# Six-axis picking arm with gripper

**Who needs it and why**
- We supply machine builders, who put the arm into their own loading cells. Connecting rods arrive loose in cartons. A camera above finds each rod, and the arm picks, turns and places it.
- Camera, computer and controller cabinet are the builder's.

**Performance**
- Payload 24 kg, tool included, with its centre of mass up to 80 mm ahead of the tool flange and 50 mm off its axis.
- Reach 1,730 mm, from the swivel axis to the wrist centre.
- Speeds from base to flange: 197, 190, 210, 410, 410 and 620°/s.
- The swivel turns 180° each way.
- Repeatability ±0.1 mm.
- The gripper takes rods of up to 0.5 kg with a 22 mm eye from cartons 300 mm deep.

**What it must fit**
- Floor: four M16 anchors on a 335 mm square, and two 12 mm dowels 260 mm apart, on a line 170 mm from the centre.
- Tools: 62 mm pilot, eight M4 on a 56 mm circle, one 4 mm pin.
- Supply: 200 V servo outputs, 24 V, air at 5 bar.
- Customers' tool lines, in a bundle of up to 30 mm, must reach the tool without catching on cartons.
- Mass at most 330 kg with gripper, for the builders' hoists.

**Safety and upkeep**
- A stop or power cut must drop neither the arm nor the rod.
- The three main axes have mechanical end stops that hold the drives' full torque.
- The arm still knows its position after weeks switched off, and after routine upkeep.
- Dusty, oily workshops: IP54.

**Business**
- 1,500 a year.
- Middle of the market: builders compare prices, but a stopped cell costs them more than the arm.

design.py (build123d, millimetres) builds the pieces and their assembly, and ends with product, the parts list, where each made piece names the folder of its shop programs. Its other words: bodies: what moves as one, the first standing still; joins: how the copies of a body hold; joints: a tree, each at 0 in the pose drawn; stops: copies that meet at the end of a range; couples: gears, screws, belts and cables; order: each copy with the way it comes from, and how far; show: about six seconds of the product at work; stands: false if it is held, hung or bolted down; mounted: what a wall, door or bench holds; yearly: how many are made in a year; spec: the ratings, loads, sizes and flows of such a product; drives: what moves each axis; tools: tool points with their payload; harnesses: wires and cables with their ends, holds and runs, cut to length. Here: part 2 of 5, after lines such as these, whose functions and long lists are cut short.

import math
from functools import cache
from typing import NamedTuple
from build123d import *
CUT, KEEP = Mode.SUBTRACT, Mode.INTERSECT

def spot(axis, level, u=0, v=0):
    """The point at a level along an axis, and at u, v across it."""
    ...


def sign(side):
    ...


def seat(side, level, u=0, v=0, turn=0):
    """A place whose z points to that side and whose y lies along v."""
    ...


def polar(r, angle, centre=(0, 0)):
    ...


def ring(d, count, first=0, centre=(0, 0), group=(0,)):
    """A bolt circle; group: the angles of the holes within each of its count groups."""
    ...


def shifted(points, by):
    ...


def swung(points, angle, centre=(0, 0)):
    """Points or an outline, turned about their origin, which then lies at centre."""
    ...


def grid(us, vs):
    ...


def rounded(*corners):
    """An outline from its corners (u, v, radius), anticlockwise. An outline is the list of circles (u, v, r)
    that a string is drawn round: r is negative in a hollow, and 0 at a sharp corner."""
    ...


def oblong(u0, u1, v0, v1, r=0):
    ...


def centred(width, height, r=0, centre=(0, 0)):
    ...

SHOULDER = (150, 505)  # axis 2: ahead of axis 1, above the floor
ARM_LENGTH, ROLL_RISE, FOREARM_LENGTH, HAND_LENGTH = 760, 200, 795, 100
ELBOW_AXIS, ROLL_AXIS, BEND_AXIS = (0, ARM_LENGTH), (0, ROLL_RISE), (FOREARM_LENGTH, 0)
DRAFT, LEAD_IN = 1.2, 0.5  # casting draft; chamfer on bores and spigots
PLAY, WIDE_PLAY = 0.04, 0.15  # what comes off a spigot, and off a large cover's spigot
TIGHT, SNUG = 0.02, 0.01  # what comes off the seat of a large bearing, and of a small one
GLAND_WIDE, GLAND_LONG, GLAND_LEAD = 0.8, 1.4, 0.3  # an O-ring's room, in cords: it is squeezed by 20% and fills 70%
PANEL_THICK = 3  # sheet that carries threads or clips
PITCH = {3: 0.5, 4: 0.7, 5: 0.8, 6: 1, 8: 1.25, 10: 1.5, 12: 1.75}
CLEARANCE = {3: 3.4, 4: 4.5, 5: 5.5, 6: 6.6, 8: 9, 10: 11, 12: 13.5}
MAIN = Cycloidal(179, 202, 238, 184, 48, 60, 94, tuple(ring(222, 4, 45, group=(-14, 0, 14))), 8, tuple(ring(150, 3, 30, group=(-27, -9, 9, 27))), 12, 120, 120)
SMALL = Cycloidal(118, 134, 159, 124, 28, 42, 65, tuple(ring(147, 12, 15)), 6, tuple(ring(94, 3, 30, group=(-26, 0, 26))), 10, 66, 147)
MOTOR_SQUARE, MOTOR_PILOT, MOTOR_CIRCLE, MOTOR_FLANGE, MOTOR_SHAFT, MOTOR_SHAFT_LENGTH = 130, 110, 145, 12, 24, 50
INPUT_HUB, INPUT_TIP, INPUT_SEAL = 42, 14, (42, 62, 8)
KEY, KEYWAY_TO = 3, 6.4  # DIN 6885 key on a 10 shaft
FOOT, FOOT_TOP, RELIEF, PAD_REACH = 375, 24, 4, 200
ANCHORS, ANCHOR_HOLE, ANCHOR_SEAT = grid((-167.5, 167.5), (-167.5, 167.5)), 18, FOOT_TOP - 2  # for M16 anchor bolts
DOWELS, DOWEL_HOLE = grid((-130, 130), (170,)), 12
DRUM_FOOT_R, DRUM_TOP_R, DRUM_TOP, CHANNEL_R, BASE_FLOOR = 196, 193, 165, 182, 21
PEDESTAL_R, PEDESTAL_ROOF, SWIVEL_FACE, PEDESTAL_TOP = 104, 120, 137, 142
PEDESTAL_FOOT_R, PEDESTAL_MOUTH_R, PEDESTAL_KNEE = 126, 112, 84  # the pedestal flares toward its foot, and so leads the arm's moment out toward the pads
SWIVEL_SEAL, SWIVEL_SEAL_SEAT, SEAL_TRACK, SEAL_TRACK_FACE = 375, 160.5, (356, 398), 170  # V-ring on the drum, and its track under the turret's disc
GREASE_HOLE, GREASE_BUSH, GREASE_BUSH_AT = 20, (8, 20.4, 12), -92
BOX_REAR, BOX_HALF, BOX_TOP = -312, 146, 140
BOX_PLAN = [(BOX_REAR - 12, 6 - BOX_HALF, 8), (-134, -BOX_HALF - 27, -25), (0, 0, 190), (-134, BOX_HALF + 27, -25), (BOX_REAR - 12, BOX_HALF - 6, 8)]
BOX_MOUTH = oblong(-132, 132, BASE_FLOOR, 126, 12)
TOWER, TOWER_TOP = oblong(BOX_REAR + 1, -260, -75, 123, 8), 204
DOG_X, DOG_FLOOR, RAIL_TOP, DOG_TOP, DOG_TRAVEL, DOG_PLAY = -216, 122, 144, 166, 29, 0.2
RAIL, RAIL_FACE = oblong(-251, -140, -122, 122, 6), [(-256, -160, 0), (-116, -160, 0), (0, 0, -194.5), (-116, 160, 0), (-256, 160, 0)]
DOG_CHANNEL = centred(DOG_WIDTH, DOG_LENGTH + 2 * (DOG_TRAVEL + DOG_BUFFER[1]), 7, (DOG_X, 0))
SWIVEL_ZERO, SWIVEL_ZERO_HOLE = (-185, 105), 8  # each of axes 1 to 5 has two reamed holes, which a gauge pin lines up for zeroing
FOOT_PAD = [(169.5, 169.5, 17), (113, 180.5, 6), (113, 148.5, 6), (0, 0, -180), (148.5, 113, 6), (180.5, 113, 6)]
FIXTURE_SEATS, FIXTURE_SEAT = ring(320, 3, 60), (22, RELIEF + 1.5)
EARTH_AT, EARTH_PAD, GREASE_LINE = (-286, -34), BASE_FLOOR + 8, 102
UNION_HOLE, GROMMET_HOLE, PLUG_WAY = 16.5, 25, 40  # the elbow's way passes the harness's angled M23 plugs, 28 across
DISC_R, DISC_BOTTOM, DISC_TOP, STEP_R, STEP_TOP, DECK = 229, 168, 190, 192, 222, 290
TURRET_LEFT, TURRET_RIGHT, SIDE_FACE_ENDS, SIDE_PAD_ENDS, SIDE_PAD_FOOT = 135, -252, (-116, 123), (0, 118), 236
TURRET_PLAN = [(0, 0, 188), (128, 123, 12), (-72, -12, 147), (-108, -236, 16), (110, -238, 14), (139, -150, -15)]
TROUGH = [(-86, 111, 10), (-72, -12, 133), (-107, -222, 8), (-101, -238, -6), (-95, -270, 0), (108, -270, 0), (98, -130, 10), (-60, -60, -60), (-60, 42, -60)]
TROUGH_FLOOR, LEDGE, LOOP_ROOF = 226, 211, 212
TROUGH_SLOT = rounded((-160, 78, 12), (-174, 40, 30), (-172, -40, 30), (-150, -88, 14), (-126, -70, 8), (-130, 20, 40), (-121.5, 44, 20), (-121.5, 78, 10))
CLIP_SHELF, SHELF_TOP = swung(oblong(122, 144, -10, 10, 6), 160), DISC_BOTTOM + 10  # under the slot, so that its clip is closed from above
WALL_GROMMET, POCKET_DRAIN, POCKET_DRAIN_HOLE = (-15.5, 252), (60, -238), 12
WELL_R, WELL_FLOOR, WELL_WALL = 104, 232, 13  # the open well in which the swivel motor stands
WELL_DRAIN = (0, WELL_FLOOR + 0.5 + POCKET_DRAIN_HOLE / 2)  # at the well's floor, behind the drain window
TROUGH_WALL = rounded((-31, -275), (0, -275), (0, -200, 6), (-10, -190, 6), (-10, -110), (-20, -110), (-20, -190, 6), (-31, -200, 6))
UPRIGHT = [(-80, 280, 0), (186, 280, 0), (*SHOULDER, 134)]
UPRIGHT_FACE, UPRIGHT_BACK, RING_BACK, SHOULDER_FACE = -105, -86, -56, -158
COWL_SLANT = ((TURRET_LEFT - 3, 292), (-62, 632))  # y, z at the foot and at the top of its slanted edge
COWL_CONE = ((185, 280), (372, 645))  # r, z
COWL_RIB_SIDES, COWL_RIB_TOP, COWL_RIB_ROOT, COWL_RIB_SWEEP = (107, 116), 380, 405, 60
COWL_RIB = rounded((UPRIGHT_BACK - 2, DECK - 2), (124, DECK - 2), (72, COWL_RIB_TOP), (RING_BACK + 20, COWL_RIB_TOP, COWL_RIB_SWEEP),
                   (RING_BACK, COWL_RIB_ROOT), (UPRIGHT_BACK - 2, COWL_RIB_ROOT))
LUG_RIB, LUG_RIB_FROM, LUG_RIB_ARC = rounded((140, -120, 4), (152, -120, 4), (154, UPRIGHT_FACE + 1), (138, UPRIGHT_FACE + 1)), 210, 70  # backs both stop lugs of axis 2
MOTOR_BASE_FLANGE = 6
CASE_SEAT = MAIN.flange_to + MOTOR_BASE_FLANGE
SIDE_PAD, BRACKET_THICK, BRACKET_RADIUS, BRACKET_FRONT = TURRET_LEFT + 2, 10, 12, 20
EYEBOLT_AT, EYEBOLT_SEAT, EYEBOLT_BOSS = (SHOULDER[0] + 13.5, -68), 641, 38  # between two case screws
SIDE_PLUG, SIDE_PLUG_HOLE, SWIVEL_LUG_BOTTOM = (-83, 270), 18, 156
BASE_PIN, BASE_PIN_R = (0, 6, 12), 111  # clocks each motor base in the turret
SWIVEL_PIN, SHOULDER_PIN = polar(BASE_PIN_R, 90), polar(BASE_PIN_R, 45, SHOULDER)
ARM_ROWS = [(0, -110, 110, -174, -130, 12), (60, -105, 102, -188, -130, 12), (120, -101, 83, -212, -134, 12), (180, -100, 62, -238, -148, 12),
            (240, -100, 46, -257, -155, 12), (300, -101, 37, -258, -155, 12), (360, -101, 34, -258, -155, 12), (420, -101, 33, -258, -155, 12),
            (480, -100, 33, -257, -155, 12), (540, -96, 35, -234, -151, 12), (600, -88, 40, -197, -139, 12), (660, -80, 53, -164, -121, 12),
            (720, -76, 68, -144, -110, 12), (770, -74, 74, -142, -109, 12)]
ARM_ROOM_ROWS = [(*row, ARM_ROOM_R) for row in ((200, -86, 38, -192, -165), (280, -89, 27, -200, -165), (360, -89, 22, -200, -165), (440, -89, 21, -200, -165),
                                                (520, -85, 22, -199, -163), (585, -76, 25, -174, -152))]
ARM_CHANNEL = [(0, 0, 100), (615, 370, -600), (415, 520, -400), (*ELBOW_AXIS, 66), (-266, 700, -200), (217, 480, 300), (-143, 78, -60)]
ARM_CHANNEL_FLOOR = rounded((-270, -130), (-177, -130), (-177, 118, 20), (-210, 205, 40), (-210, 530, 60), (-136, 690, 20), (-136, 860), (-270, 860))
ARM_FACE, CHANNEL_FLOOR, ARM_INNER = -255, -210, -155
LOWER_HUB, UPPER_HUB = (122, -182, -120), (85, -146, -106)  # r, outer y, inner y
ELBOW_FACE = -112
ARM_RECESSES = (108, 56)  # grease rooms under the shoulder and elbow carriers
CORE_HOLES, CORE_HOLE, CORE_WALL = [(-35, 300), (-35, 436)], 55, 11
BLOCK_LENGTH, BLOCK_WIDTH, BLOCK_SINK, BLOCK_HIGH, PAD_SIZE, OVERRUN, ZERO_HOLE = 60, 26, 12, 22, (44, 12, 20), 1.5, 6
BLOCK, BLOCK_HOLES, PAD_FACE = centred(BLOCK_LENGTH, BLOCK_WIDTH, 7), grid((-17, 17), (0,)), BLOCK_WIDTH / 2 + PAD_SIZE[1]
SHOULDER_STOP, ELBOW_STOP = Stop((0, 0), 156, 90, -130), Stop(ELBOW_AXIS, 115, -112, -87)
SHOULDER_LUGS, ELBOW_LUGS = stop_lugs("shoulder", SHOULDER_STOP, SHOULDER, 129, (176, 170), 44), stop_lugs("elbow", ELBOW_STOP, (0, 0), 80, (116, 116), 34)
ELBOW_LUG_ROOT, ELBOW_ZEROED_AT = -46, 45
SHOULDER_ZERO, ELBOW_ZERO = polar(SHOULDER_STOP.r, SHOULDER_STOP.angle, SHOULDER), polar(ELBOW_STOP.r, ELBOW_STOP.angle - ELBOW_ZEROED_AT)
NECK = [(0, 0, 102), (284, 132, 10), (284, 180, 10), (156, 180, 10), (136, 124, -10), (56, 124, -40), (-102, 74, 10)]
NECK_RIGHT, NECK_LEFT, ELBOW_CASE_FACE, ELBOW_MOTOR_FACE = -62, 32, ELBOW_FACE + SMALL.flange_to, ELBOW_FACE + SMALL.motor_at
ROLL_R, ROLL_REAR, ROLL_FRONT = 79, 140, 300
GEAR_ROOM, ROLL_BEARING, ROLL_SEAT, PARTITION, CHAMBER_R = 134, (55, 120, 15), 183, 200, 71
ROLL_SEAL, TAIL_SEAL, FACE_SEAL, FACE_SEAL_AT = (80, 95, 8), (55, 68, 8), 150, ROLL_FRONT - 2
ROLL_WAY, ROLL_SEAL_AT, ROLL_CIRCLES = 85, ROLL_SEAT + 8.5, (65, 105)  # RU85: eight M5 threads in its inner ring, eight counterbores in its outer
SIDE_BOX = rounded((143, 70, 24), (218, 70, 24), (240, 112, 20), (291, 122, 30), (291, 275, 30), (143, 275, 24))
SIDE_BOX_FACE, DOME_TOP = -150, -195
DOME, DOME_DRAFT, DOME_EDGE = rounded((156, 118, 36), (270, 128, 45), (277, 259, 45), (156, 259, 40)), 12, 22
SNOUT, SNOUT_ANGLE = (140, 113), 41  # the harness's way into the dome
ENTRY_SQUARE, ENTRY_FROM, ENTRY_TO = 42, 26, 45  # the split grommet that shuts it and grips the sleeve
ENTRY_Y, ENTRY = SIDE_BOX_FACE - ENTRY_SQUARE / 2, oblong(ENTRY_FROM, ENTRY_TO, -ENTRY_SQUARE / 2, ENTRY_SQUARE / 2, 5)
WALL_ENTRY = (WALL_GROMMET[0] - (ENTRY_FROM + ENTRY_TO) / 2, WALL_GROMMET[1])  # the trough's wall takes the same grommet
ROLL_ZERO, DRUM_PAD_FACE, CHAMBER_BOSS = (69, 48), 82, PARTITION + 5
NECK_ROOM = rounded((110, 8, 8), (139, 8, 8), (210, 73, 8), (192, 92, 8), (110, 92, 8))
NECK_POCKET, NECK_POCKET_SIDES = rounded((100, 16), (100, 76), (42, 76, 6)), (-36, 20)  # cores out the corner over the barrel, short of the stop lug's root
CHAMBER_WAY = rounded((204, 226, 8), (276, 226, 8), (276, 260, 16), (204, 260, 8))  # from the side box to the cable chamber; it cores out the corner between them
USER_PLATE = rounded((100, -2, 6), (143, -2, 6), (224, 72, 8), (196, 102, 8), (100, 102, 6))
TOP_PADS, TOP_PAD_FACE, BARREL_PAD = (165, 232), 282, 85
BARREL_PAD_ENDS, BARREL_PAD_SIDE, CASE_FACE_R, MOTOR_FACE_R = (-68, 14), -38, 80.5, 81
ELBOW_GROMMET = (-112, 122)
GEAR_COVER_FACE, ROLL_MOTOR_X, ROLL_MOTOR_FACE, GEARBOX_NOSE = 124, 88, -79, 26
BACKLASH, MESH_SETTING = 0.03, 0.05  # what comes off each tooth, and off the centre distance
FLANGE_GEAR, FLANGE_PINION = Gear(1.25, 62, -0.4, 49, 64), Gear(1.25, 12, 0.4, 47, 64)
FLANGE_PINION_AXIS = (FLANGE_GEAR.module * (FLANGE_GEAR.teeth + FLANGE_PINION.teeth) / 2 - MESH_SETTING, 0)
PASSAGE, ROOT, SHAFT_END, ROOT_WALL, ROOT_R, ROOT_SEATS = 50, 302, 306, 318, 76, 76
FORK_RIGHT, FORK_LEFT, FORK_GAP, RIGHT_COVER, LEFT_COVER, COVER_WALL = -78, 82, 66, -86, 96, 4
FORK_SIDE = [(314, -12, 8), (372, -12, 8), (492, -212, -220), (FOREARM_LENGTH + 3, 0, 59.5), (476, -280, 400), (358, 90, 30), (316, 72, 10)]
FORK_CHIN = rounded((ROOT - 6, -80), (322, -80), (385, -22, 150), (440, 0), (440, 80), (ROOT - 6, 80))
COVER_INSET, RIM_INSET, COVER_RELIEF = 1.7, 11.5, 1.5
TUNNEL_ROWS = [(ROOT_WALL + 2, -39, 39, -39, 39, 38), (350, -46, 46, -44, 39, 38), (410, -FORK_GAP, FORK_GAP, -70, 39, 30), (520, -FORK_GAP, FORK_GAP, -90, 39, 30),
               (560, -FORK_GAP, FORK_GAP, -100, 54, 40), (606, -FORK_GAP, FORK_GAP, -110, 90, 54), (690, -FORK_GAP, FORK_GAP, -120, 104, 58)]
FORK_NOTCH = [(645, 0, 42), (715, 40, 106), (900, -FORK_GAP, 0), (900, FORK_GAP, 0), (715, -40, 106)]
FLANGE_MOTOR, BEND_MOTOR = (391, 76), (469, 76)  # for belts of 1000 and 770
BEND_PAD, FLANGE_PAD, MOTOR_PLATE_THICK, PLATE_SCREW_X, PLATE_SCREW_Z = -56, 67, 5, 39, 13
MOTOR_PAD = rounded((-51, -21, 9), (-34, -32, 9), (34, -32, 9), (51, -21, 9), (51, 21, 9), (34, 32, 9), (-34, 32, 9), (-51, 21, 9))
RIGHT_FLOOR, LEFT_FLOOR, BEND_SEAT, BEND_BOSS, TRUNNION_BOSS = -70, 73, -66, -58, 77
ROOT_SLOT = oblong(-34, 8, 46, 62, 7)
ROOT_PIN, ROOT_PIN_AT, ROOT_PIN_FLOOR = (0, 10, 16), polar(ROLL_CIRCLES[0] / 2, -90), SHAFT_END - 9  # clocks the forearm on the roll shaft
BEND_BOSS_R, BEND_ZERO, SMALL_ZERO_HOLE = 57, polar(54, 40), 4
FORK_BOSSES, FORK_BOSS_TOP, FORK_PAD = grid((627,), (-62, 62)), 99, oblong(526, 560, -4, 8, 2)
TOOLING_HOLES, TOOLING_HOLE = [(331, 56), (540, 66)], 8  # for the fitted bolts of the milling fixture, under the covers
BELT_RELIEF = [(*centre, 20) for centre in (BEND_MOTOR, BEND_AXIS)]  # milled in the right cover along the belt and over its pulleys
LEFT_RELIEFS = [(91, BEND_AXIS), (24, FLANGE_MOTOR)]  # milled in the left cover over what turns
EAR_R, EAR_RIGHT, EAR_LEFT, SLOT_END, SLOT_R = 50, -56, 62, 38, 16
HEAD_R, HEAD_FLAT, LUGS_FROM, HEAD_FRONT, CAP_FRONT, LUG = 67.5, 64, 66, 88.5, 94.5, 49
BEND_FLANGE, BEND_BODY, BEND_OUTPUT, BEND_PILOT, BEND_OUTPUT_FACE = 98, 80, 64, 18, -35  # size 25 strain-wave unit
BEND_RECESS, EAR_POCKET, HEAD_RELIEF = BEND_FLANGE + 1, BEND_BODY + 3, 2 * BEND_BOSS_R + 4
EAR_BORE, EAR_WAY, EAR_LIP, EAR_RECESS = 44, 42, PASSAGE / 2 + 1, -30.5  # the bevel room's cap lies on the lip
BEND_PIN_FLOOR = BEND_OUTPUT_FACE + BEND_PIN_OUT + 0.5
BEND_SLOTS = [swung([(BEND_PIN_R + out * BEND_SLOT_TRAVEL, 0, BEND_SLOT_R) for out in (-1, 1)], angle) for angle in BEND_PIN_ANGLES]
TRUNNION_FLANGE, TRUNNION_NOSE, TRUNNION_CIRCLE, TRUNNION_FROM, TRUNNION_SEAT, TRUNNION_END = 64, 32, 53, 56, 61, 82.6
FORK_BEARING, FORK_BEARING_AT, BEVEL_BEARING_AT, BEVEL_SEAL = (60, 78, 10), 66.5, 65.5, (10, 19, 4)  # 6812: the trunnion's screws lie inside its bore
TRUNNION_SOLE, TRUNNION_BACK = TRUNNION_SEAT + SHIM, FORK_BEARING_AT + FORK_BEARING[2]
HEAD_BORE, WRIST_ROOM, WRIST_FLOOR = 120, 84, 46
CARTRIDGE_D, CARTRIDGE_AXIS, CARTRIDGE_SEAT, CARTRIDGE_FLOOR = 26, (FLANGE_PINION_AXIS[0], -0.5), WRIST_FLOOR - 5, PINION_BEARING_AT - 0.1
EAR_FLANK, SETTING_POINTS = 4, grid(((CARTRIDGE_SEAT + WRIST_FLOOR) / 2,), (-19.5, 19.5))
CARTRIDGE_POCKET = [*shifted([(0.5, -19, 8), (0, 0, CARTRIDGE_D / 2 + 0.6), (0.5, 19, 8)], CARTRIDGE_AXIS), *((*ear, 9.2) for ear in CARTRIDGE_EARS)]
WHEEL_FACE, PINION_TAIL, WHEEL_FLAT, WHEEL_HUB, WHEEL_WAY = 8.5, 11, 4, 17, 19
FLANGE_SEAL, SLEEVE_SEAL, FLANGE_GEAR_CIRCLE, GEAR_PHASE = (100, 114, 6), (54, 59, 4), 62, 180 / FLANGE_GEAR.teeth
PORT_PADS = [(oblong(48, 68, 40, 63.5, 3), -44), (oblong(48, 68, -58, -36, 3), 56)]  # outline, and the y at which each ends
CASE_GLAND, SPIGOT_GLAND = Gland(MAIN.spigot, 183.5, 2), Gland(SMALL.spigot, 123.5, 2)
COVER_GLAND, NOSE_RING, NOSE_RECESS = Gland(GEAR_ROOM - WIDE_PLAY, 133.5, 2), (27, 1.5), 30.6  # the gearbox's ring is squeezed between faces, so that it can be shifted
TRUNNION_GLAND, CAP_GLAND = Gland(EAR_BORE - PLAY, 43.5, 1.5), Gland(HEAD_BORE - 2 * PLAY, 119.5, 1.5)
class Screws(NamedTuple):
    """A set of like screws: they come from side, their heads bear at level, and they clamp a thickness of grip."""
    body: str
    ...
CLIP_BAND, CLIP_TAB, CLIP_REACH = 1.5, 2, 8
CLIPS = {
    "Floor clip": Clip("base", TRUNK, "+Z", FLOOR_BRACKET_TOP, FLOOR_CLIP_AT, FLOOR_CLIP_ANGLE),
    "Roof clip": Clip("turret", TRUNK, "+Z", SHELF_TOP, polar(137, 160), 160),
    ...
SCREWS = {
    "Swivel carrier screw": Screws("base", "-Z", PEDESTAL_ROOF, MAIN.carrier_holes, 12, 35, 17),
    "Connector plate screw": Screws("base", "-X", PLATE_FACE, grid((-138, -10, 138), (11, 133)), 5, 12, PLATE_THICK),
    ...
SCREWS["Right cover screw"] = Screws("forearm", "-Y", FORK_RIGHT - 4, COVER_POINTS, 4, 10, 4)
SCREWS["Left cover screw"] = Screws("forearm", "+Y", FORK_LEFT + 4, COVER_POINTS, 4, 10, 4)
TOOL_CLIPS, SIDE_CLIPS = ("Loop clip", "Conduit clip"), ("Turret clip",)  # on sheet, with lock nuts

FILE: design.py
for clip_name, clip in CLIPS.items():
    length_and_grip = (12, CLIP_TAB + PANEL_THICK) if clip_name in TOOL_CLIPS else (10, CLIP_TAB)
    SCREWS[f"{clip_name} screw"] = Screws(clip.body, clip.side, clip.level + sign(clip.side) * CLIP_TAB, [clip.point], 5, *length_and_grip)
for clip_name in SIDE_CLIPS:
    SCREWS[f"{clip_name} screw"] = Screws("turret", "-Y", TURRET_RIGHT - PANEL_THICK, [CLIPS[clip_name].point], 5, 12, CLIP_TAB + PANEL_THICK, "ISO7380")
SCREWS["Floor clip screw"] = SCREWS["Floor clip screw"]._replace(length=6, standard="ISO7380")
# Fill and vent ports of the grease rooms, closed by screws on copper washers; axis 1 is filled through a tube from the connector plate.
GREASE_PORT, PLUG_WASHER = Screws("base", "-Z", PEDESTAL_ROOF, [(0, 0)], 8, 10, 0), 1
SCREWS["Shoulder grease plug"] = Screws("arm", "-Y", SHOULDER_FACE - 17, ring(76, 2, 30), 8, 10, 0, "ISO7380")
SCREWS["Elbow grease plug"] = Screws("arm", "-Y", ELBOW_FACE - 22, ring(34, 2, 0, ELBOW_AXIS), 8, 10, 0, "ISO7380")
SCREWS["Roll grease plug"] = Screws("elbow", "-X", GEAR_COVER_FACE, [polar(54, a, ROLL_AXIS) for a in (26, -78)], 6, 8, 0, "ISO7380")
VENT = (0, 80)
SCREWS["Swivel vent plug"] = Screws("turret", "+Z", SWIVEL_FACE + MAIN.motor_at, [polar(VENT[1], 45)], 8, 10, 0, "ISO7380")
SCREWS["Shoulder vent plug"] = Screws("turret", "+Y", SHOULDER_FACE + MAIN.motor_at, shifted([VENT], SHOULDER), 8, 10, 0, "ISO7380")
SCREWS["Elbow vent plug"] = Screws("elbow", "+Z", BARREL_PAD, [(0, -14)], 8, 10, 0, "ISO7380")
SCREWS["Bend grease plug"] = Screws("forearm", "-Y", BEND_SEAT - 4, ring(50, 2, 77, BEND_AXIS), 5, 6, 0, "ISO7380")
SCREWS["Bevel grease plug"] = Screws("wrist", "-X", -43, [FLANGE_PINION_AXIS], 8, 10, 0, "ISO7380")  # the key for the wheel screw goes through this port
SCREWS["Bevel vent plug"] = Screws("wrist", "+Z", 45, [(8, 42)], 6, 8, 0, "ISO7380")
SCREWS["Flange grease plug"] = Screws("wrist", "+Z", 59, [(57, -33)], 6, 8, 0, "ISO7380")
SCREWS["Flange vent plug"] = Screws("wrist", "-Z", -53, [(57, 44)], 6, 8, 0, "ISO7380")
WRIST_PORTS, PORT_SEAT = {"Bevel grease plug": 23, "Bevel vent plug": 28, "Flange grease plug": 38, "Flange vent plug": 28}, {6: 12, 8: 15}  # their depths; spot faces
DRAIN = Screws("base", "-Z", RELIEF, [(-214, -40)], 10, 16, 0, "ISO4026")  # a sintered plug lets condensate out of the base and keeps dust out
MESH_SCREW = Screws("elbow", "-Y", -81, [(133, ROLL_RISE)], 6, 12, 0, "ISO4026")  # pushes the roll gearbox into mesh before its screws are tightened
SETTING_SCREWS = Screws("wrist", "+Y", EAR_LEFT, SETTING_POINTS, 4, 12, 0, "ISO4026")
SETTING_WALL, JACK_THREAD = 9, 7
JACK_HOLES = Screws("wrist", "+Y", TRUNNION_BACK, ring(TRUNNION_CIRCLE, 2, 60), 3, 25, 0)  # two of its own screws lift the trunnion out here, with its bearings


# ---------------------------------------------------------------- features

def corners_of(outline, inset=0):
    """For each circle of an outline, moved in by inset: where the string meets it, where it leaves, its centre and radius."""
    circles = [(complex(u, v), r) for u, v, r in outline]
    ways = []
    for (a, ra), (b, rb) in zip(circles, circles[1:] + circles[:1]):
        lean = (ra - rb) / abs(b - a)
        ways.append((b - a) / abs(b - a) * complex(math.sqrt(1 - lean * lean), lean))
    found = []
    for (centre, r), come, go in zip(circles, ways[-1:] + ways[:-1], ways):
        left = r - inset
        if r * left > 1e-6:
            found.append((centre - 1j * come * left, centre - 1j * go * left, centre, left))
        else:
            point = centre - 1j * left * (come + go) / (1 + (go / come).real)
            found.append((point, point, point, 0))
    return found


def sweep_of(start, end, centre, r):
    """The angle of a corner's arc, in radians, negative in a hollow."""
    turn = (end - centre) / (start - centre)
    return math.atan2(turn.imag, turn.real) % math.copysign(math.tau, r)


def face_of(outline, point, inset=0):
    """An outline as a face; point(u, v) lays it in space."""
    corners, edges = corners_of(outline, inset), []
    for (start, end, centre, r), following in zip(corners, corners[1:] + corners[:1]):
        if r:
            middle = centre + (start - centre) * math.e ** (0.5j * sweep_of(start, end, centre, r))
            edges.append(Edge.make_three_point_arc(*(point(p.real, p.imag) for p in (start, middle, end))))
        if abs(following[0] - end) > 1e-6:
            edges.append(Edge.make_line(*(point(p.real, p.imag) for p in (end, following[0]))))
    return Face(Wire(edges))


def sketch(outline, axis, level, inset=0):
    return face_of(outline, lambda u, v: spot(axis, level, u, v), inset)


def slab(outline, axis, start, end, draft=0, inset=0, edge=0, mode=Mode.ADD):
    """Extrudes an outline from one level to another; it narrows by the draft, and its far edge has the radius edge."""
    near = sketch(outline, axis, start, inset)
    if not draft and not edge:
        return extrude(near, abs(end - start), dir=spot(axis, end - start).normalized(), mode=mode)
    far = sketch(outline, axis, end, inset + abs(end - start) * math.tan(math.radians(draft)))
    solid = Solid.make_loft([near.outer_wire(), far.outer_wire()], ruled=True)
    if edge:
        rim = [e for e in solid.edges() if abs((e @ 0.5).dot(spot(axis, 1)) - end) < 1e-4]
        solid = solid.fillet(edge, rim)
    return add(solid, mode=mode)


def turned(profile, axis="Z", centre=(0, 0), mode=Mode.ADD):
    """Revolves a profile of corners (r, level, radius) about an axis."""
    half = face_of(rounded(*profile), lambda r, level: spot(axis, level, centre[0] + r, centre[1]))
    return revolve(half, Axis(spot(axis, 0, *centre), spot(axis, 1)), mode=mode)


def rod(d, axis, start, end, points=((0, 0),), mode=Mode.ADD):
    with Locations(*(seat("+" + axis[-1], (start + end) / 2, *p) for p in points)):
        Cylinder(d / 2, abs(end - start), mode=mode)


def bore(d, axis, mouth, floor, centre=(0, 0), lead=LEAD_IN):
    """A seat with its lead-in."""
    into = math.copysign(lead, floor - mouth)
    turned([(0, mouth), (d / 2 + lead, mouth), (d / 2, mouth + into), (d / 2, floor), (0, floor)], axis, centre, CUT)


def sealed_bore(d, gland, axis, mouth, floor, centre=(0, 0)):
    """A seat with the room for an O-ring at its mouth."""
    step = mouth + math.copysign(gland.depth, floor - mouth)
    bore(gland.d, axis, mouth, step, centre, GLAND_LEAD * gland.cord)
    rod(d, axis, step, floor, [centre], CUT)


def lofted(rows, axis, draft=0, ruled=False, mode=Mode.ADD):
    """Lofts through rounded sections (level, u0, u1, v0, v1, radius), which narrow toward v0 by the draft."""
    sections = []
    for level, u0, u1, v0, v1, r in rows:
        lean = (v1 - v0) * math.tan(math.radians(draft))
        sections.append(sketch(rounded((u0 + lean, v0, r), (u1 - lean, v0, r), (u1, v1, r), (u0, v1, r)), axis, level))
    return loft(sections, ruled=ruled, mode=mode)


def tapped(*sets, through=0):
    """The tapped holes of sets of screws: blind, or through a wall of that thickness."""
    for s in (SCREWS[s] if isinstance(s, str) else s for s in sets):
        rod(s.size, s.side, s.face, s.face - sign(s.side) * (through or s.thread), s.points, CUT)
        if not through:
            rod(round(s.size - PITCH[s.size], 1), s.side, s.face, s.face - sign(s.side) * s.drilled, s.points, CUT)


def cleared(*sets, sink=0, above=0):
    """The clearance holes of sets of screws; sink is the diameter of a counterbore that begins above the heads' seat."""
    for s in (SCREWS[s] for s in sets):
        if s.grip:
            rod(CLEARANCE[s.size], s.side, s.level, s.face, s.points, CUT)
        if sink:
            rod(sink, s.side, s.level, s.level + sign(s.side) * above, s.points, CUT)


def stepped(outside, inside=(), lead=LEAD_IN):
    """The profile of a turned piece from its steps (d, from, to), with every outer corner chamfered."""
    points = [(d / 2, level) for d, *levels in outside for level in levels]
    points += [(d / 2, level) for d, *levels in inside for level in levels][::-1] or [(0, points[-1][1]), (0, points[0][1])]
    profile = []
    for before, here, after in zip(points[-1:] + points[:-1], points, points[1:] + points[:1]):
        come, go = complex(*here) - complex(*before), complex(*after) - complex(*here)
        if here[0] and (go / come).imag > 0 and min(abs(come), abs(go)) > 1.5 * lead:
            cuts = (complex(*here) - come / abs(come) * lead, complex(*here) + go / abs(go) * lead)
            profile += [(p.real, p.imag) for p in cuts]
        else:
            profile.append(here)
    return profile


def flank(module, teeth, shift, r, backlash=BACKLASH):
    """Half the angle, in degrees, that an involute tooth takes at radius r."""
    pressure = math.radians(20)
    angle = math.acos(min(1, module * teeth / 2 * math.cos(pressure) / r))
    thick = module * (math.pi / 2 + 2 * shift * math.tan(pressure)) - backlash
    return math.degrees(thick / (module * teeth) + math.tan(pressure) - pressure - math.tan(angle) + angle)


def hobbed(gear):
    """Cuts the tooth gaps of a spur gear that lies along X; a tooth points along +Y."""
    root = gear.tip - 2.25 * gear.module
    foot = max(root + 0.25 * gear.module, gear.module * gear.teeth / 2 * math.cos(math.radians(20)))
    step, gaps = 360 / gear.teeth, []
    for k in range(gear.teeth):
        def point(r, side, more=0):
            return spot("X", gear.start, *polar(r, (k + 0.5) * step + side * (step / 2 - flank(*gear[:3], r) - more)))
        radii, blend = (foot, (foot + gear.tip) / 2, gear.tip + 0.1), math.degrees(0.2 * gear.module / root)
        edges = [Edge.make_three_point_arc(*(point(r, side) for r in radii)) for side in (-1, 1)]
        edges += [Edge.make_line(point(foot, side), point(root, side, blend)) for side in (-1, 1)]
        edges += [Edge.make_line(point(root, -1, blend), point(root, 1, blend)), Edge.make_three_point_arc(*(point(radii[2], side) for side in (-1, 0, 1)))]
        gaps.append(Face(Wire(edges)))
    extrude(gaps, gear.end - gear.start, dir=(1, 0, 0), mode=CUT)


def keyed(axis, start, end, centre=(0, 0), mode=Mode.ADD):
    """The key of a 10 shaft, or with CUT the keyway of its hub."""
    slab(shifted(oblong(3.2, KEYWAY_TO - 0.2 * (mode != CUT), -KEY / 2, KEY / 2), centre), axis, start, end, mode=mode)


# ---------------------------------------------------------------- castings
# Each has a body and the room that its cores leave; stock is what the foundry adds on machined faces.

@cache
def base_body(stock=0):
    with BuildPart() as body:
        half = FOOT / 2
        pad = [(half, -75, 60), (PAD_REACH, -30, 10), (PAD_REACH, 30, 10), (half, 75, 60)]
        foot = rounded((half, -half, 18), *pad, (half, half, 18), *((-y, x, r) for x, y, r in pad), (-half, half, 18), (-half, -half, 18), *((y, -x, r) for x, y, r in pad))
        slab(foot, "Z", RELIEF, FOOT_TOP, 2, edge=2)
        turned([(0, RELIEF), (DRUM_FOOT_R, RELIEF), (DRUM_TOP_R, DRUM_TOP, 3), (0, DRUM_TOP)])
        slab(BOX_PLAN, "Z", RELIEF, BOX_TOP, 1, edge=4)
        slab(TOWER, "Z", BOX_TOP - 5, TOWER_TOP + stock, 1)
        slab(RAIL, "Z", BOX_TOP - 5, RAIL_TOP + 2, 2)
        for angle in (0, 90, 180, 270):
            slab(swung(FOOT_PAD, angle), "Z", RELIEF, -stock, 3)
        slab(centred(400, 500), "X", BOX_REAR - stock, BOX_REAR - 40, mode=CUT)
    return body.part


@cache
def base_room():
    """The cable channel round the pedestal, the connector box and the tower"""
    with BuildPart() as room:
        turned([(PEDESTAL_FOOT_R, BASE_FLOOR, 9), (CHANNEL_R + 2, BASE_FLOOR, 20), (CHANNEL_R, DRUM_TOP + 10), (PEDESTAL_R, DRUM_TOP + 10), (PEDESTAL_R + 1, PEDESTAL_KNEE, 30)])
        slab(BOX_MOUTH, "X", BOX_REAR - 20, -200)
        slab(oblong(-70, 100, BASE_FLOOR, 110, 12), "X", -205, -135)
        slab(oblong(-300, -272, -54, 102, 8), "Z", 110, TOWER_TOP + 15)
        rod(GREASE_HOLE, "X", -PEDESTAL_R - 10, -80, [(0, GREASE_LINE)])
        rod(14, "Z", BASE_FLOOR, EARTH_PAD + 2, [EARTH_AT], CUT)
        slab(DOG_CHANNEL, "Z", DOG_FLOOR - 14, DOG_FLOOR + 4, inset=-12, mode=CUT)
    return room.part


@cache
def pedestal_rooms(stock=0):
    """The hollow under the pedestal and the room above it"""
    with BuildPart() as rooms:
        turned([(0, -10), (PEDESTAL_MOUTH_R, -10), (PEDESTAL_MOUTH_R, RELIEF), (92, PEDESTAL_KNEE - 8, 40), (91, PEDESTAL_ROOF - 2, 4), (0, PEDESTAL_ROOF - 2)])
        rod(2 * PEDESTAL_R + 20, "Z", PEDESTAL_TOP + stock, DRUM_TOP + 10)
    return rooms.part


EARTH_BOLT_HOLE = Screws("base", "+Z", FOOT_TOP, [(-136, ANCHORS[0][1])], 8, 16, 0)  # for the cell's earth lead


def make_base():
    with BuildPart() as base:
        add(base_body())
        add(base_room(), mode=CUT)
        add(pedestal_rooms(), mode=CUT)
        bore(MAIN.carrier, "Z", PEDESTAL_TOP, SWIVEL_FACE)
        rod(ANCHOR_HOLE, "Z", 0, FOOT_TOP, ANCHORS, CUT)
        rod(32, "Z", ANCHOR_SEAT, FOOT_TOP + 1, ANCHORS, CUT)
        rod(DOWEL_HOLE, "Z", 0, FOOT_TOP, DOWELS, CUT)
        slab(RAIL_FACE, "Z", RAIL_TOP, RAIL_TOP + 3, mode=CUT)
        turned([(SWIVEL_SEAL / 2, SWIVEL_SEAL_SEAT), (DRUM_FOOT_R, SWIVEL_SEAL_SEAT), (DRUM_FOOT_R, DRUM_TOP), (SWIVEL_SEAL / 2, DRUM_TOP)], mode=CUT)
        slab(DOG_CHANNEL, "Z", DOG_FLOOR, RAIL_TOP, mode=CUT)
        rod(SWIVEL_ZERO_HOLE, "Z", RAIL_TOP - 10, RAIL_TOP + 3, [SWIVEL_ZERO], CUT)
        rod(FIXTURE_SEAT[0], "Z", 0, FIXTURE_SEAT[1], FIXTURE_SEATS, CUT)
        cleared("Swivel carrier screw", sink=20, above=3)
        rod(20, "Z", PEDESTAL_ROOF - 3, PEDESTAL_ROOF, GREASE_PORT.points, CUT)
        rod(20, "Z", EARTH_PAD, EARTH_PAD + 3, [EARTH_AT], CUT)  # bare metal under the earth lug
        tapped(GREASE_PORT, through=SWIVEL_FACE - PEDESTAL_ROOF)
        tapped("Floor bracket screw", DRAIN, through=BASE_FLOOR - RELIEF)
        tapped("Earth screw", through=EARTH_PAD - RELIEF)
        tapped(EARTH_BOLT_HOLE, through=FOOT_TOP)
        tapped("Connector plate screw", "Tower lid screw", "Dog cover screw")
    return base.part


def cowl(wall=0):
    """The cone that braces the upright, or with a wall the hollow in it."""
    with BuildPart() as shell:
        rear = 0 if wall else 100
        slab([(rear, 270, 0), (190, 270, 0), (*SHOULDER, 132), (rear - 20, 560, 0)] if wall else [(rear, 270, 0), (190, 270, 0), (*SHOULDER, 132)], "Y", UPRIGHT_BACK - 5 * (not wall), 150, inset=wall)
        (foot_r, foot_z), (top_r, top_z) = COWL_CONE
        turned([(0, foot_z), (foot_r - wall, foot_z), (top_r - wall, top_z), (0, top_z)], mode=KEEP)
        if not wall:
            foot, top = COWL_SLANT
            slab(rounded((-120, 270), (foot[0], 270), foot, top, (top[0], 650), (-120, 650)), "X", rear + 2, 300, mode=KEEP)
    return shell.part


@cache
def turret_upright():
    with BuildPart() as upright:
        add(cowl())
        add(cowl(15), mode=CUT)
        slab(UPRIGHT, "Y", UPRIGHT_BACK, UPRIGHT_FACE, 3)
        turned([(0, UPRIGHT_BACK - 2), (133, UPRIGHT_BACK - 2), (133, -78, 8), (114, RING_BACK, 5), (0, RING_BACK)], "Y", SHOULDER)
        slab(COWL_RIB, "X", *COWL_RIB_SIDES)
        revolve(face_of(LUG_RIB, lambda r, y: spot("Y", y, *polar(r, LUG_RIB_FROM, SHOULDER))), Axis(spot("Y", 0, *SHOULDER), spot("Y", -1)), LUG_RIB_ARC)
        for lug in SHOULDER_LUGS:
            slab(lug, "Y", UPRIGHT_FACE + 1, SHOULDER_STOP.face + 4, 1, edge=1.5)
        slab(swung(centred(26, 26, 4), 51, (40, 368)), "Y", UPRIGHT_FACE + 1, UPRIGHT_FACE - 3, 10)
        slab([(*SHOULDER_ZERO, 7.5), *((SHOULDER[0] + x, 625, 4) for x in (-20, 20))], "Y", UPRIGHT_BACK - 2, UPRIGHT_FACE + 1, 1)
        turned([(0, 612), (EYEBOLT_BOSS / 2, 612), (EYEBOLT_BOSS / 2 - 2, EYEBOLT_SEAT + 2), (0, EYEBOLT_SEAT + 2)], "Z", EYEBOLT_AT)
    return upright.part


@cache
def turret_deck():
    with BuildPart() as deck:
        turned([(0, DISC_BOTTOM), (DISC_R - 0.6, DISC_BOTTOM, 2), (DISC_R, DISC_TOP), (STEP_R + 1, DISC_TOP, 5), (STEP_R - 1, STEP_TOP, 16), (0, STEP_TOP)])
        slab(TURRET_PLAN, "Z", DISC_TOP, DECK, 1)
        slab(oblong(*SIDE_FACE_ENDS, TURRET_RIGHT - 5, -200, 4), "Z", DISC_TOP, DECK, 1)
        slab(oblong(*SIDE_PAD_ENDS, 100, SIDE_PAD + 4, 4), "Z", DISC_TOP, DECK, 1)
        slab(oblong(201, DISC_R - 3, -14, 14, 4), "Z", DISC_BOTTOM + 2, SWIVEL_LUG_BOTTOM, 2, edge=1)  # stop lug
    return deck.part


@cache
def turret_room(stock=0):
    with BuildPart() as room:
        turned([(WELL_R + WELL_WALL, 228, 8), (172, 228, 8), (172, 276, 8), (WELL_R + WELL_WALL, 276, 8)])  # hollow under the upright
        slab(rounded((0, 0), (20, -200), (200, -200), (200, 140)), "Z", 220, 280, mode=KEEP)
        slab(TROUGH, "Z", DECK + 6, TROUGH_FLOOR)
        slab(TROUGH_WALL, "Z", DECK + 6, TROUGH_FLOOR, mode=CUT)
        slab(centred(76, 30, 12, (TURRET_RIGHT, WALL_GROMMET[1])), "X", -35, 5)
        slab(TROUGH_SLOT, "Z", LOOP_ROOF - 10, TROUGH_FLOOR + 1)
        slab(oblong(-170, 150, -270, -196), "Z", DISC_TOP, LEDGE)
        turned([(129, DISC_BOTTOM - 5), (CHANNEL_R - 1, DISC_BOTTOM - 5), (CHANNEL_R - 3, LOOP_ROOF, 12), (131, LOOP_ROOF, 12)])
        slab(CLIP_SHELF, "Z", DISC_BOTTOM, SHELF_TOP, mode=CUT)
        seat_z, pocket, throat = SWIVEL_FACE + CASE_SEAT - stock, MAIN.flange / 2 + 2 - stock, MAIN.body / 2 - stock
        turned([(0, DISC_BOTTOM - 5), (pocket, DISC_BOTTOM - 5), (pocket, seat_z), (throat, seat_z), (throat, WELL_FLOOR), (WELL_R, WELL_FLOOR), (WELL_R, 272), (84, DECK + 6), (0, DECK + 6)])
        slab(rounded((-104, -40, 50), (-50, -84, 20), (50, -84, 20), (104, -40, 50), (104, 104, 100), (-104, 104, 100)), "Z", 262, DECK + 6, inset=1)
        slab(rounded((122, -80, 8), (150, -80, 8), (182, 0, 150), (150, 80, 8), (122, 80, 8)), "Z", DECK + 6, TROUGH_FLOOR, 1, edge=5)
        slab(oblong(-29, 29, 230, 268, 10), "X", 150, 200)  # drain window
    return room.part


def shoulder_seat(stock=0, mode=CUT):
    floor, pocket, throat = SHOULDER_FACE + CASE_SEAT - stock, MAIN.flange / 2 + 2 - stock, MAIN.body / 2 - stock
    turned([(0, UPRIGHT_FACE - 5), (pocket, UPRIGHT_FACE - 5), (pocket, floor), (throat, floor), (throat, -66), (104, -66), (104, -30), (0, -30)], "Y", SHOULDER, mode)


SIDE_PAD_HOLES = Screws("turret", "+Y", SIDE_PAD, grid((14, 106), (246, 275)), 8, 14, 0)  # for the user's equipment
EYEBOLT_HOLE = Screws("turret", "+Z", EYEBOLT_SEAT, [EYEBOLT_AT], 12, 20, 0)  # DIN 580 M12

def make_turret():
    with BuildPart() as turret:
        add(turret_deck())
        add(turret_upright())
        add(turret_room(), mode=CUT)
        shoulder_seat()
        bore(MAIN.body, "Y", SHOULDER_FACE + CASE_SEAT, -80, SHOULDER)
        bore(MAIN.body, "Z", SWIVEL_FACE + CASE_SEAT, 220)
        slab(oblong(-150, 150, DISC_TOP, DECK + 5), "Y", TURRET_RIGHT, TURRET_RIGHT - 10, mode=CUT)
        slab(oblong(-10, 130, SIDE_PAD_FOOT, DECK + 5), "Y", SIDE_PAD, SIDE_PAD + 10, mode=CUT)
        slab(centred(50, EYEBOLT_BOSS, 0, EYEBOLT_AT), "Z", EYEBOLT_SEAT, EYEBOLT_SEAT + 3, mode=CUT)
        slab(shifted(ENTRY, WALL_ENTRY), "Y", TURRET_RIGHT, TURRET_RIGHT + ENTRY_SQUARE, mode=CUT)
        rod(POCKET_DRAIN_HOLE, "Z", LEDGE, TROUGH_FLOOR, [POCKET_DRAIN], CUT)
        rod(POCKET_DRAIN_HOLE, "X", WELL_R - 1, WELL_R + WELL_WALL + 2, [WELL_DRAIN], CUT)
        inner, outer = (d / 2 for d in SEAL_TRACK)
        turned([(inner, DISC_BOTTOM), (outer, DISC_BOTTOM), (outer, SEAL_TRACK_FACE), (inner, SEAL_TRACK_FACE)], mode=CUT)
        rod(SWIVEL_ZERO_HOLE, "Z", DISC_BOTTOM, DISC_TOP, [SWIVEL_ZERO], CUT)
        rod(ZERO_HOLE, "Y", UPRIGHT_FACE, UPRIGHT_BACK, [SHOULDER_ZERO], CUT)
        for axis, face, point in (("Z", SWIVEL_FACE, SWIVEL_PIN), ("Y", SHOULDER_FACE, SHOULDER_PIN)):
            rod(BASE_PIN[1], axis, face + CASE_SEAT, face + CASE_SEAT + 8, [point], CUT)
        tapped("Roof clip screw", through=SHELF_TOP - DISC_BOTTOM)
        case = SCREWS["Shoulder case screw"]
        rod(round(case.size - PITCH[case.size], 1), "Y", case.face, RING_BACK + 8, case.points, CUT)  # drilled through the ring
        tapped("Swivel case screw", "Shoulder case screw", "Trough cover screw", "Trough lid screw", "Side cover screw", "Bracket screw", SIDE_PAD_HOLES, EYEBOLT_HOLE)
    return turret.part


@cache
def arm_body():
    with BuildPart() as body:
        lofted(ARM_ROWS, "Z", DRAFT)
        r, outer, inner = LOWER_HUB
        turned([(0, outer), (r - 1.5, outer, 12), (r, inner, 3), (0, inner)], "Y")
        r, outer, inner = UPPER_HUB
        turned([(0, outer), (r - 1, outer, 8), (r, inner, 1.5), (0, inner)], "Y", ELBOW_AXIS)
        slab(rounded((-42, 105, 8), (42, 105, 8), (48, 198, 8), (-48, 198, 8)), "Y", -165, SHOULDER_STOP.face, 2, edge=4)
        slab(ELBOW_STOP.lay(oblong(-36, 42, -28, 28, 12)), "Y", -140, ELBOW_STOP.face, 2, edge=1.5)
    return body.part


@cache
def arm_channel():
    """The open channel in which the harness climbs, and the pockets round both bolt rings."""
    with BuildPart() as channel:
        slab(ARM_CHANNEL, "Y", -265, -130, 1.5)
        slab(ARM_CHANNEL_FLOOR, "X", -130, 130, mode=KEEP)
    return channel.part


@cache
def arm_room(stock=0):
    with BuildPart() as room:
        lofted(ARM_ROOM_ROWS, "Z")
        rod(CORE_HOLE, "Y", -175, -140, CORE_HOLES)
        turned([(0, SHOULDER_FACE + 6 + stock), (105, SHOULDER_FACE + 6 + stock), (105, -110), (0, -110)], "Y")
        for d, face, centre in zip(ARM_RECESSES, (SHOULDER_FACE, ELBOW_FACE), ((0, 0), ELBOW_AXIS)):
            rod(d, "Y", face - 2, face + 12, [centre])
    return room.part


ARM_HOLES = Screws("arm", "+Y", ARM_INNER - 1, [(8, 475), (-78, 485), (20, 265), (-72, 257)], 6, 10, 0)  # for the user's cable guides


def make_lower_arm():
    with BuildPart() as arm:
        add(arm_body())
        add(arm_channel(), mode=CUT)
        add(arm_room(), mode=CUT)
        slab(oblong(-120, 80, 180, 540), "Y", ARM_FACE, ARM_FACE - 15, mode=CUT)
        bore(MAIN.carrier, "Y", SHOULDER_FACE + 6, SHOULDER_FACE)
        bore(SMALL.carrier, "Y", UPPER_HUB[2], ELBOW_FACE, ELBOW_AXIS)
        cleared("Shoulder carrier screw", "Shoulder grease plug", sink=20, above=3)
        cleared("Elbow carrier screw", "Elbow grease plug", sink=18, above=3)
        for stop in (SHOULDER_STOP, ELBOW_STOP):
            slab(stop.lay(BLOCK), "Y", stop.face, stop.face - BLOCK_SINK, mode=CUT)
        rod(12, "Y", ARM_HOLES.level, ARM_HOLES.level + 4, ARM_HOLES.points, CUT)
        tapped(ARM_HOLES)
        tapped("Shoulder grease plug", "Elbow grease plug", through=22)
        tapped("Lower clip screw", "Upper clip screw", through=12)
        tapped("Arm cover screw", "Shoulder buffer screw", "Elbow buffer screw")
    return arm.part


def snout(half, start, end, r=13):
    return swung(oblong(start, end, -half, half, r), SNOUT_ANGLE, SNOUT)


@cache
def elbow_body(stock=0):
    with BuildPart() as body:
        slab(NECK, "Y", 0, NECK_RIGHT, DRAFT, edge=6)
        slab(NECK, "Y", 0, NECK_LEFT, DRAFT, edge=4)
        turned([(0, ELBOW_CASE_FACE - stock), (CASE_FACE_R, ELBOW_CASE_FACE - stock), (82, 0), (MOTOR_FACE_R, ELBOW_MOTOR_FACE + stock), (0, ELBOW_MOTOR_FACE + stock)], "Y")
        slab(USER_PLATE, "Y", 20, ELBOW_MOTOR_FACE + stock, 2)
        rod(2 * ROLL_R, "X", ROLL_REAR - stock, ROLL_FRONT + stock, [ROLL_AXIS])
        slab(SIDE_BOX, "Y", 0, SIDE_BOX_FACE - stock, 1)
        for x in TOP_PADS:
            pad = oblong(x - 13, x + 13, 240, TOP_PAD_FACE + 3, 4)
            slab(pad, "Y", 0, -65, DRAFT, edge=2)
            slab(pad, "Y", 0, 45, DRAFT, edge=2)
        slab(oblong(*BARREL_PAD_ENDS, 68, BARREL_PAD + 3, 4), "Y", 0, BARREL_PAD_SIDE, DRAFT)  # for the vent plug and the motor cables' clip
        for lug in ELBOW_LUGS:
            slab(lug, "Y", ELBOW_LUG_ROOT, ELBOW_STOP.face + 3, DRAFT, edge=1.5)
        slab([(*ELBOW_ZERO, 9), (-78, -50, 4), (-90, -22, 4)], "Y", 0, NECK_RIGHT + 1, DRAFT, edge=1.5)
        slab([(122, 37, 13), (138, 37, 13)], "Y", NECK_RIGHT + 2, NECK_RIGHT - 3, 10, edge=1.5)
        slab(centred(34, 92, 12, (235, ROLL_RISE)), "Y", 55, DRUM_PAD_FACE, 3, edge=2)
        slab(oblong(278, ROLL_FRONT - 1, ROLL_RISE + ROLL_ZERO[1] - 20, ROLL_RISE + ROLL_ZERO[1] + 8, 3), "Y", 45, ROLL_ZERO[0] + 8, 2, edge=2)
    return body.part


@cache
def elbow_room(stock=0):
    """Grease room of axis 3, gear room and cable chamber of axis 4, side box and neck"""
    with BuildPart() as room:
        slab(SIDE_BOX, "Y", SIDE_BOX_FACE - 10, -83, inset=13)
        slab(snout(25, 0, ENTRY_TO + 2, 5), "Y", SIDE_BOX_FACE - 10, SIDE_BOX_FACE + 9, mode=CUT)  # shelf under the dome's grommet
        slab(CHAMBER_WAY, "Y", -90, -25)
        slab(oblong(160, 202, 84, 112, 10), "Y", -90, -40)
        slab(NECK_ROOM, "Y", 0, ELBOW_MOTOR_FACE + 10)
        slab(rounded((88, -38, 8), (262, 113, 6), (150, 108, 20), (88, 82, 10)), "Y", -53, 20)
        slab(NECK_POCKET, "Y", *NECK_POCKET_SIDES)
        r = SMALL.spigot / 2 - stock
        turned([(0, -80), (r, -80), (r, -44), (64, -44), (64, 13, 8), (25 - stock, 13), (25 - stock, 45), (0, 45)], "Y")
        r, floor = GEAR_ROOM / 2 - stock, ROLL_SEAT - 10 - stock
        turned([(0, ROLL_REAR - 10), (r, ROLL_REAR - 10), (r, floor), (56, floor), (56, ROLL_SEAT - stock), (ROLL_WAY / 2 - stock, ROLL_SEAT - stock), (ROLL_WAY / 2 - stock, PARTITION),
                (CHAMBER_R, PARTITION, 3), (CHAMBER_R, ROLL_FRONT + 10), (0, ROLL_FRONT + 10)], "X", ROLL_AXIS)
        slab(swung(oblong(43, 75, -8, 8, 5), CLIPS["Chamber clip"].turn, ROLL_AXIS), "X", PARTITION - 1, CHAMBER_BOSS, mode=CUT)
    return room.part


DRUM_PAD_HOLES = Screws("elbow", "+Y", DRUM_PAD_FACE, grid((235,), (ROLL_RISE - 30, ROLL_RISE + 30)), 6, 8, 0)  # for the user's equipment


def make_elbow_housing():
    with BuildPart() as housing:
        add(elbow_body())
        add(elbow_room(), mode=CUT)
        slab(oblong(140, 260, -70, 50), "Z", TOP_PAD_FACE, TOP_PAD_FACE + 10, mode=CUT)
        slab(oblong(-75, 20, -42, 5), "Z", BARREL_PAD, 95, mode=CUT)
        sealed_bore(SMALL.spigot, SPIGOT_GLAND, "Y", ELBOW_CASE_FACE, -50)
        bore(MOTOR_PILOT, "Y", ELBOW_MOTOR_FACE, ELBOW_MOTOR_FACE - 7)
        bore(INPUT_SEAL[1], "Y", ELBOW_MOTOR_FACE - 7, ELBOW_MOTOR_FACE - 18)
        sealed_bore(GEAR_ROOM, COVER_GLAND, "X", ROLL_REAR, ROLL_SEAT - 10, ROLL_AXIS)
        bore(FACE_SEAL, "X", ROLL_FRONT, FACE_SEAL_AT, ROLL_AXIS)
        bore(ROLL_BEARING[1], "X", ROLL_SEAT - 10, ROLL_SEAT, ROLL_AXIS)
        bore(ROLL_SEAL[1], "X", ROLL_SEAT, ROLL_SEAL_AT, ROLL_AXIS)
        rod(PLUG_WAY, "X", 138, 160, [ELBOW_GROMMET], CUT)
        tapped("Elbow case screw", "Elbow motor screw", "Roll bearing screw", "Gear cover screw", "Dome screw", "User plate screw", "Accessory screw")
        rod(ZERO_HOLE, "Y", NECK_RIGHT, 0, [ELBOW_ZERO], CUT)
        rod(ZERO_HOLE, "X", 275, ROLL_FRONT, shifted([ROLL_ZERO], ROLL_AXIS), CUT)
        tapped("Barrel clip screw", "Chamber clip screw", DRUM_PAD_HOLES)
        tapped("Elbow vent plug", through=22)
    return housing.part


@cache
def dome_body(stock=0):
    with BuildPart() as dome:
        slab(snout(26, -14, 50), "Y", SIDE_BOX_FACE + stock, DOME_TOP - 0.5, 2, edge=10)
        slab(snout(50, -40, 1.5), "Y", DOME_TOP - 2, SIDE_BOX_FACE + 4, 2, mode=CUT)
        slab(SIDE_BOX, "Y", SIDE_BOX_FACE + stock, SIDE_BOX_FACE - 6, 2, inset=2.5)
        slab(DOME, "Y", SIDE_BOX_FACE - 1, DOME_TOP, DOME_DRAFT, edge=DOME_EDGE)
        slab(snout(28, ENTRY_FROM - 7, 90), "Y", SIDE_BOX_FACE + stock, DOME_TOP - 2, 2, edge=5)  # collar round the grommet
        slab(DOME, "Y", SIDE_BOX_FACE + 4, DOME_TOP + 4, DOME_DRAFT, inset=3, edge=DOME_EDGE - 4, mode=CUT)
        slab(snout(27, ENTRY_FROM + 8, ENTRY_TO + 5, 3), "Y", SIDE_BOX_FACE + stock, DOME_TOP + 3.5, 2)  # ribs behind the grommet
        slab(snout(20, -20, 68), "Y", SIDE_BOX_FACE + 4, DOME_TOP + 5, 1.5, edge=9, mode=CUT)
    return dome.part


def make_dome_cover():
    with BuildPart() as cover:
        add(dome_body())
        slab(swung(ENTRY, SNOUT_ANGLE, SNOUT), "Y", SIDE_BOX_FACE, SIDE_BOX_FACE - ENTRY_SQUARE, mode=CUT)
        cleared("Dome screw", sink=8, above=3)
    return cover.part


@cache
def forearm_body(stock=0):
    with BuildPart() as body:
        turned([(0, ROOT - stock), (ROOT_R, ROOT - stock), (ROOT_R - 3, 440), (0, 440)], "X")
        slab(FORK_CHIN, "Y", -90, 90, mode=KEEP)
        slab(FORK_SIDE, "Y", 0, FORK_RIGHT - stock, DRAFT)
        slab(FORK_SIDE, "Y", 0, FORK_LEFT + stock, DRAFT)
        for side in (FORK_RIGHT + 2, FORK_LEFT - 2):
            slab(FORK_PAD, "Y", 0, side, DRAFT)
        for point in FORK_BOSSES:
            turned([(0, 80), (11, 80), (8, FORK_BOSS_TOP), (0, FORK_BOSS_TOP)], "Z", point)
    return body.part


@cache
def belt_rooms():
    """The shallow trays under both fork covers"""
    with BuildPart() as rooms:
        slab(FORK_SIDE, "Y", FORK_LEFT + 5, LEFT_FLOOR, 3, inset=RIM_INSET)
        turned([(0, LEFT_FLOOR - 1), (BEND_BOSS_R, LEFT_FLOOR - 1), (BEND_BOSS_R - 1, TRUNNION_BOSS), (0, TRUNNION_BOSS)], "Y", BEND_AXIS, CUT)
        slab([(*BEND_MOTOR, 26), (*BEND_AXIS, 26)], "Y", FORK_RIGHT - 5, RIGHT_FLOOR, 3)
    return rooms.part


@cache
def forearm_tunnel(stock=0):
    """The open way of the tool lines under the hump, and the fork's gap."""
    with BuildPart() as tunnel:
        lofted(TUNNEL_ROWS, "X", ruled=True)
        slab(FORK_NOTCH, "Z", -130, 130)
        turned([(0, -FORK_GAP - 1), (BEND_BOSS_R, -FORK_GAP - 1), (BEND_BOSS_R - 1, BEND_BOSS, 2), (0, BEND_BOSS)], "Y", BEND_AXIS, CUT)
        rod(PASSAGE - 2 * stock, "X", ROOT - 10, ROOT_WALL + 5)
    return tunnel.part


@cache
def motor_room():
    """Both wrist motors lie across the hump, and go in through windows in its sides"""
    with BuildPart() as room:
        slab(rounded((316, 45, 5), (520, 45, 20), (556, 59, 20), (584, 92, 4), (520, 110, 60), (350, 112, 24), (316, 78, 5)), "Y", -44, 54)
        slab(centred(66, 62, 3, FLANGE_MOTOR), "Y", 0, 95)
        slab(centred(66, 62, 3, BEND_MOTOR), "Y", -95, 95)
        slab(rounded((322, 45, 5), (424, 45, 3), (424, 107, 3), (356, 107, 20), (322, 76, 5)), "Y", -95, 0)
        slab(ROOT_SLOT, "X", ROOT - 10, 325)
    return room.part


FORK_BOSS_HOLES = Screws("forearm", "+Z", FORK_BOSS_TOP, FORK_BOSSES, 6, 8, 0)  # for the user's brackets


def make_forearm():
    with BuildPart() as forearm:
        add(forearm_body())
        for room in (belt_rooms(), forearm_tunnel(), motor_room()):
            add(room, mode=CUT)
        bore(ROLL_SEAL[0], "X", ROOT, SHAFT_END)
        rod(ROOT_SEATS, "X", ROOT_WALL, ROOT_WALL + 6, mode=CUT)
        slab(shifted(MOTOR_PAD, BEND_MOTOR), "Y", BEND_PAD, FORK_RIGHT, mode=CUT)
        slab(shifted(MOTOR_PAD, FLANGE_MOTOR), "Y", FLANGE_PAD, FORK_LEFT, mode=CUT)
        rod(BEND_RECESS, "Y", BEND_SEAT, FORK_RIGHT, [BEND_AXIS], CUT)
        bore(BEND_BODY, "Y", BEND_SEAT, BEND_BOSS + 1, BEND_AXIS)
        bore(FORK_BEARING[1] - SNUG, "Y", TRUNNION_BOSS, FORK_GAP - 1, BEND_AXIS)
        rod(ROOT_PIN[1], "X", SHAFT_END, ROOT_WALL, [ROOT_PIN_AT], CUT)
        rod(ZERO_HOLE, "X", ROOT, ROOT + 12, [ROLL_ZERO], CUT)
        rod(SMALL_ZERO_HOLE, "Y", FORK_GAP - 1, FORK_LEFT, shifted([BEND_ZERO], BEND_AXIS), CUT)
        rod(TOOLING_HOLE, "Y", FORK_RIGHT, FORK_LEFT, TOOLING_HOLES, CUT)
        cleared("Root screw")
        cleared("Key hole screw", sink=10, above=1)
        tapped("Key hole screw", through=SCREWS["Key hole screw"].level - FORK_GAP)
        tapped("Bend case screw", through=BEND_BOSS - BEND_SEAT)
        tapped("Right cover screw", "Left cover screw", "Bend plate screw", "Flange plate screw", FORK_BOSS_HOLES)
    return forearm.part


@cache
def fork_cover_body(joint, face, stock=0):
    out = math.copysign(1, face)
    with BuildPart() as cover:
        slab(FORK_SIDE, "Y", joint - out * stock, face, 2, inset=COVER_INSET, edge=2.5)
        slab(FORK_SIDE, "Y", joint - out * 3, face - out * COVER_WALL, 3, inset=RIM_INSET + 1, mode=CUT)
    return cover.part


def relieved(face, reliefs):
    out = math.copysign(1, face)
    for d, centre in reliefs:
        rod(d, "Y", face - out * COVER_WALL, face - out * (COVER_WALL - COVER_RELIEF), [centre], CUT)


def make_right_fork_cover():
    with BuildPart() as cover:
        add(fork_cover_body(FORK_RIGHT, RIGHT_COVER))
        slab(BELT_RELIEF, "Y", RIGHT_COVER + COVER_WALL, RIGHT_COVER + COVER_WALL - COVER_RELIEF, mode=CUT)
        cleared("Right cover screw", sink=8, above=12)
    return cover.part


def make_left_fork_cover():
    with BuildPart() as cover:
        add(fork_cover_body(FORK_LEFT, LEFT_COVER))
        relieved(LEFT_COVER, LEFT_RELIEFS)
        cleared("Left cover screw", sink=8, above=12)
    return cover.part


HEAD_QUARTER = [(0, 0, HEAD_R), (*polar(77.6, 32.5), -10), (LUG, LUG, 7), (*polar(77.6, 57.5), -10), (0, 0, HEAD_R), (22, HEAD_FLAT, 0), (-22, HEAD_FLAT, 0)]
HEAD_OUTLINE = [circle for a in (0, 90, 180, 270) for circle in swung(HEAD_QUARTER, a)]


@cache
def wrist_body(stock=0):
    with BuildPart() as body:
        turned([(0, 40), (EAR_R - 4, 40), (HEAD_R - 0.5, 55.5, 10), (HEAD_R - 0.3, LUGS_FROM + 4), (0, LUGS_FROM + 4)], "X")
        slab(centred(2 * HEAD_FLAT, 2 * HEAD_FLAT), "X", 30, HEAD_FRONT, inset=0.3, mode=KEEP)
        slab(HEAD_OUTLINE, "X", LUGS_FROM, HEAD_FRONT + stock)
        ear = [(0, 0, EAR_R), (48, -EAR_R + 12, 10), (48, EAR_R - 12, 10)]
        slab(ear, "Y", 0, EAR_RIGHT, DRAFT, edge=4)
        slab(ear, "Y", 0, EAR_LEFT, DRAFT, edge=5)
        slab([(0, 0, 37), (50, 0, 19)], "Y", EAR_LEFT - 6, HEAD_FLAT, 10)  # over the trunnion and the pinion's cartridge
        for pad, end in PORT_PADS:
            slab(pad, "Y", 0, end, DRAFT, edge=1.5)
    return body.part


@cache
def wrist_slot():
    """The gap between the ears, through which the tool lines swing."""
    with BuildPart() as gap:
        slab(oblong(-80, SLOT_END, -PASSAGE / 2, PASSAGE / 2, SLOT_R), "Z", -70, 70)
    return gap.part


def make_wrist_housing():
    with BuildPart() as housing:
        add(wrist_body())
        add(wrist_slot(), mode=CUT)
        sealed_bore(HEAD_BORE, CAP_GLAND, "X", HEAD_FRONT, FLANGE_GEAR.end)
        rod(WRIST_ROOM, "X", FLANGE_GEAR.end, WRIST_FLOOR, mode=CUT)
        rod(SLEEVE_SEAL[1], "X", WRIST_FLOOR, WRIST_FLOOR - SLEEVE_SEAL[2], mode=CUT)
        rod(PASSAGE + 1, "X", WRIST_FLOOR, SLOT_END - SLOT_R + 2, mode=CUT)
        slab(CARTRIDGE_POCKET, "X", FLANGE_GEAR.end, CARTRIDGE_SEAT, mode=CUT)
        rod(CARTRIDGE_D, "X", CARTRIDGE_SEAT, CARTRIDGE_FLOOR, [CARTRIDGE_AXIS], CUT)
        rod(WHEEL_WAY, "X", CARTRIDGE_FLOOR, 15, [FLANGE_PINION_AXIS], CUT)
        rod(HEAD_RELIEF, "Y", -HEAD_R, EAR_RIGHT, mode=CUT)
        rod(EAR_POCKET, "Y", EAR_RIGHT, BEND_OUTPUT_FACE, mode=CUT)
        rod(BEND_PILOT, "Y", EAR_RECESS, BEND_OUTPUT_FACE, mode=CUT)
        rod(TRUNNION_FLANGE + 1, "Y", HEAD_FLAT, TRUNNION_SEAT, mode=CUT)
        sealed_bore(EAR_BORE, TRUNNION_GLAND, "Y", TRUNNION_SEAT, EAR_LIP)
        rod(EAR_WAY, "Y", EAR_LIP, EAR_RECESS, mode=CUT)
        for slot in BEND_SLOTS:
            slab(slot, "Y", BEND_OUTPUT_FACE, BEND_PIN_FLOOR, mode=CUT)
        rod(8, "Y", HEAD_FLAT, SETTING_SCREWS.level, SETTING_POINTS, CUT)
        tapped(SETTING_SCREWS, through=SETTING_WALL)
        rod(SMALL_ZERO_HOLE, "Y", EAR_LEFT, EAR_LEFT - 8, [BEND_ZERO], CUT)
        cleared("Bend output screw")
        for name, depth in WRIST_PORTS.items():
            s = SCREWS[name]
            cleared(name, sink=PORT_SEAT[s.size], above=12)
            rod(round(s.size - PITCH[s.size], 1), s.side, s.level, s.level - sign(s.side) * depth, s.points, CUT)
        tapped("Trunnion screw", "Cartridge screw", "Wrist cap screw", *WRIST_PORTS)
    return housing.part


# ---------------------------------------------------------------- turned and milled pieces

MOTOR_BASE_LENGTH = MAIN.motor_at - MAIN.flange_to
MOTOR_BASE = stepped([(MAIN.flange, 0, MOTOR_BASE_FLANGE), (MAIN.body - WIDE_PLAY, MOTOR_BASE_FLANGE, 44), (182, 44, MOTOR_BASE_LENGTH)],
                     [(CASE_GLAND.d, 0, CASE_GLAND.depth), (MAIN.spigot, CASE_GLAND.depth, 12), (172, 12, 38), (50, 38, 42), (INPUT_SEAL[1], 42, 53), (MOTOR_PILOT, 53, MOTOR_BASE_LENGTH)])
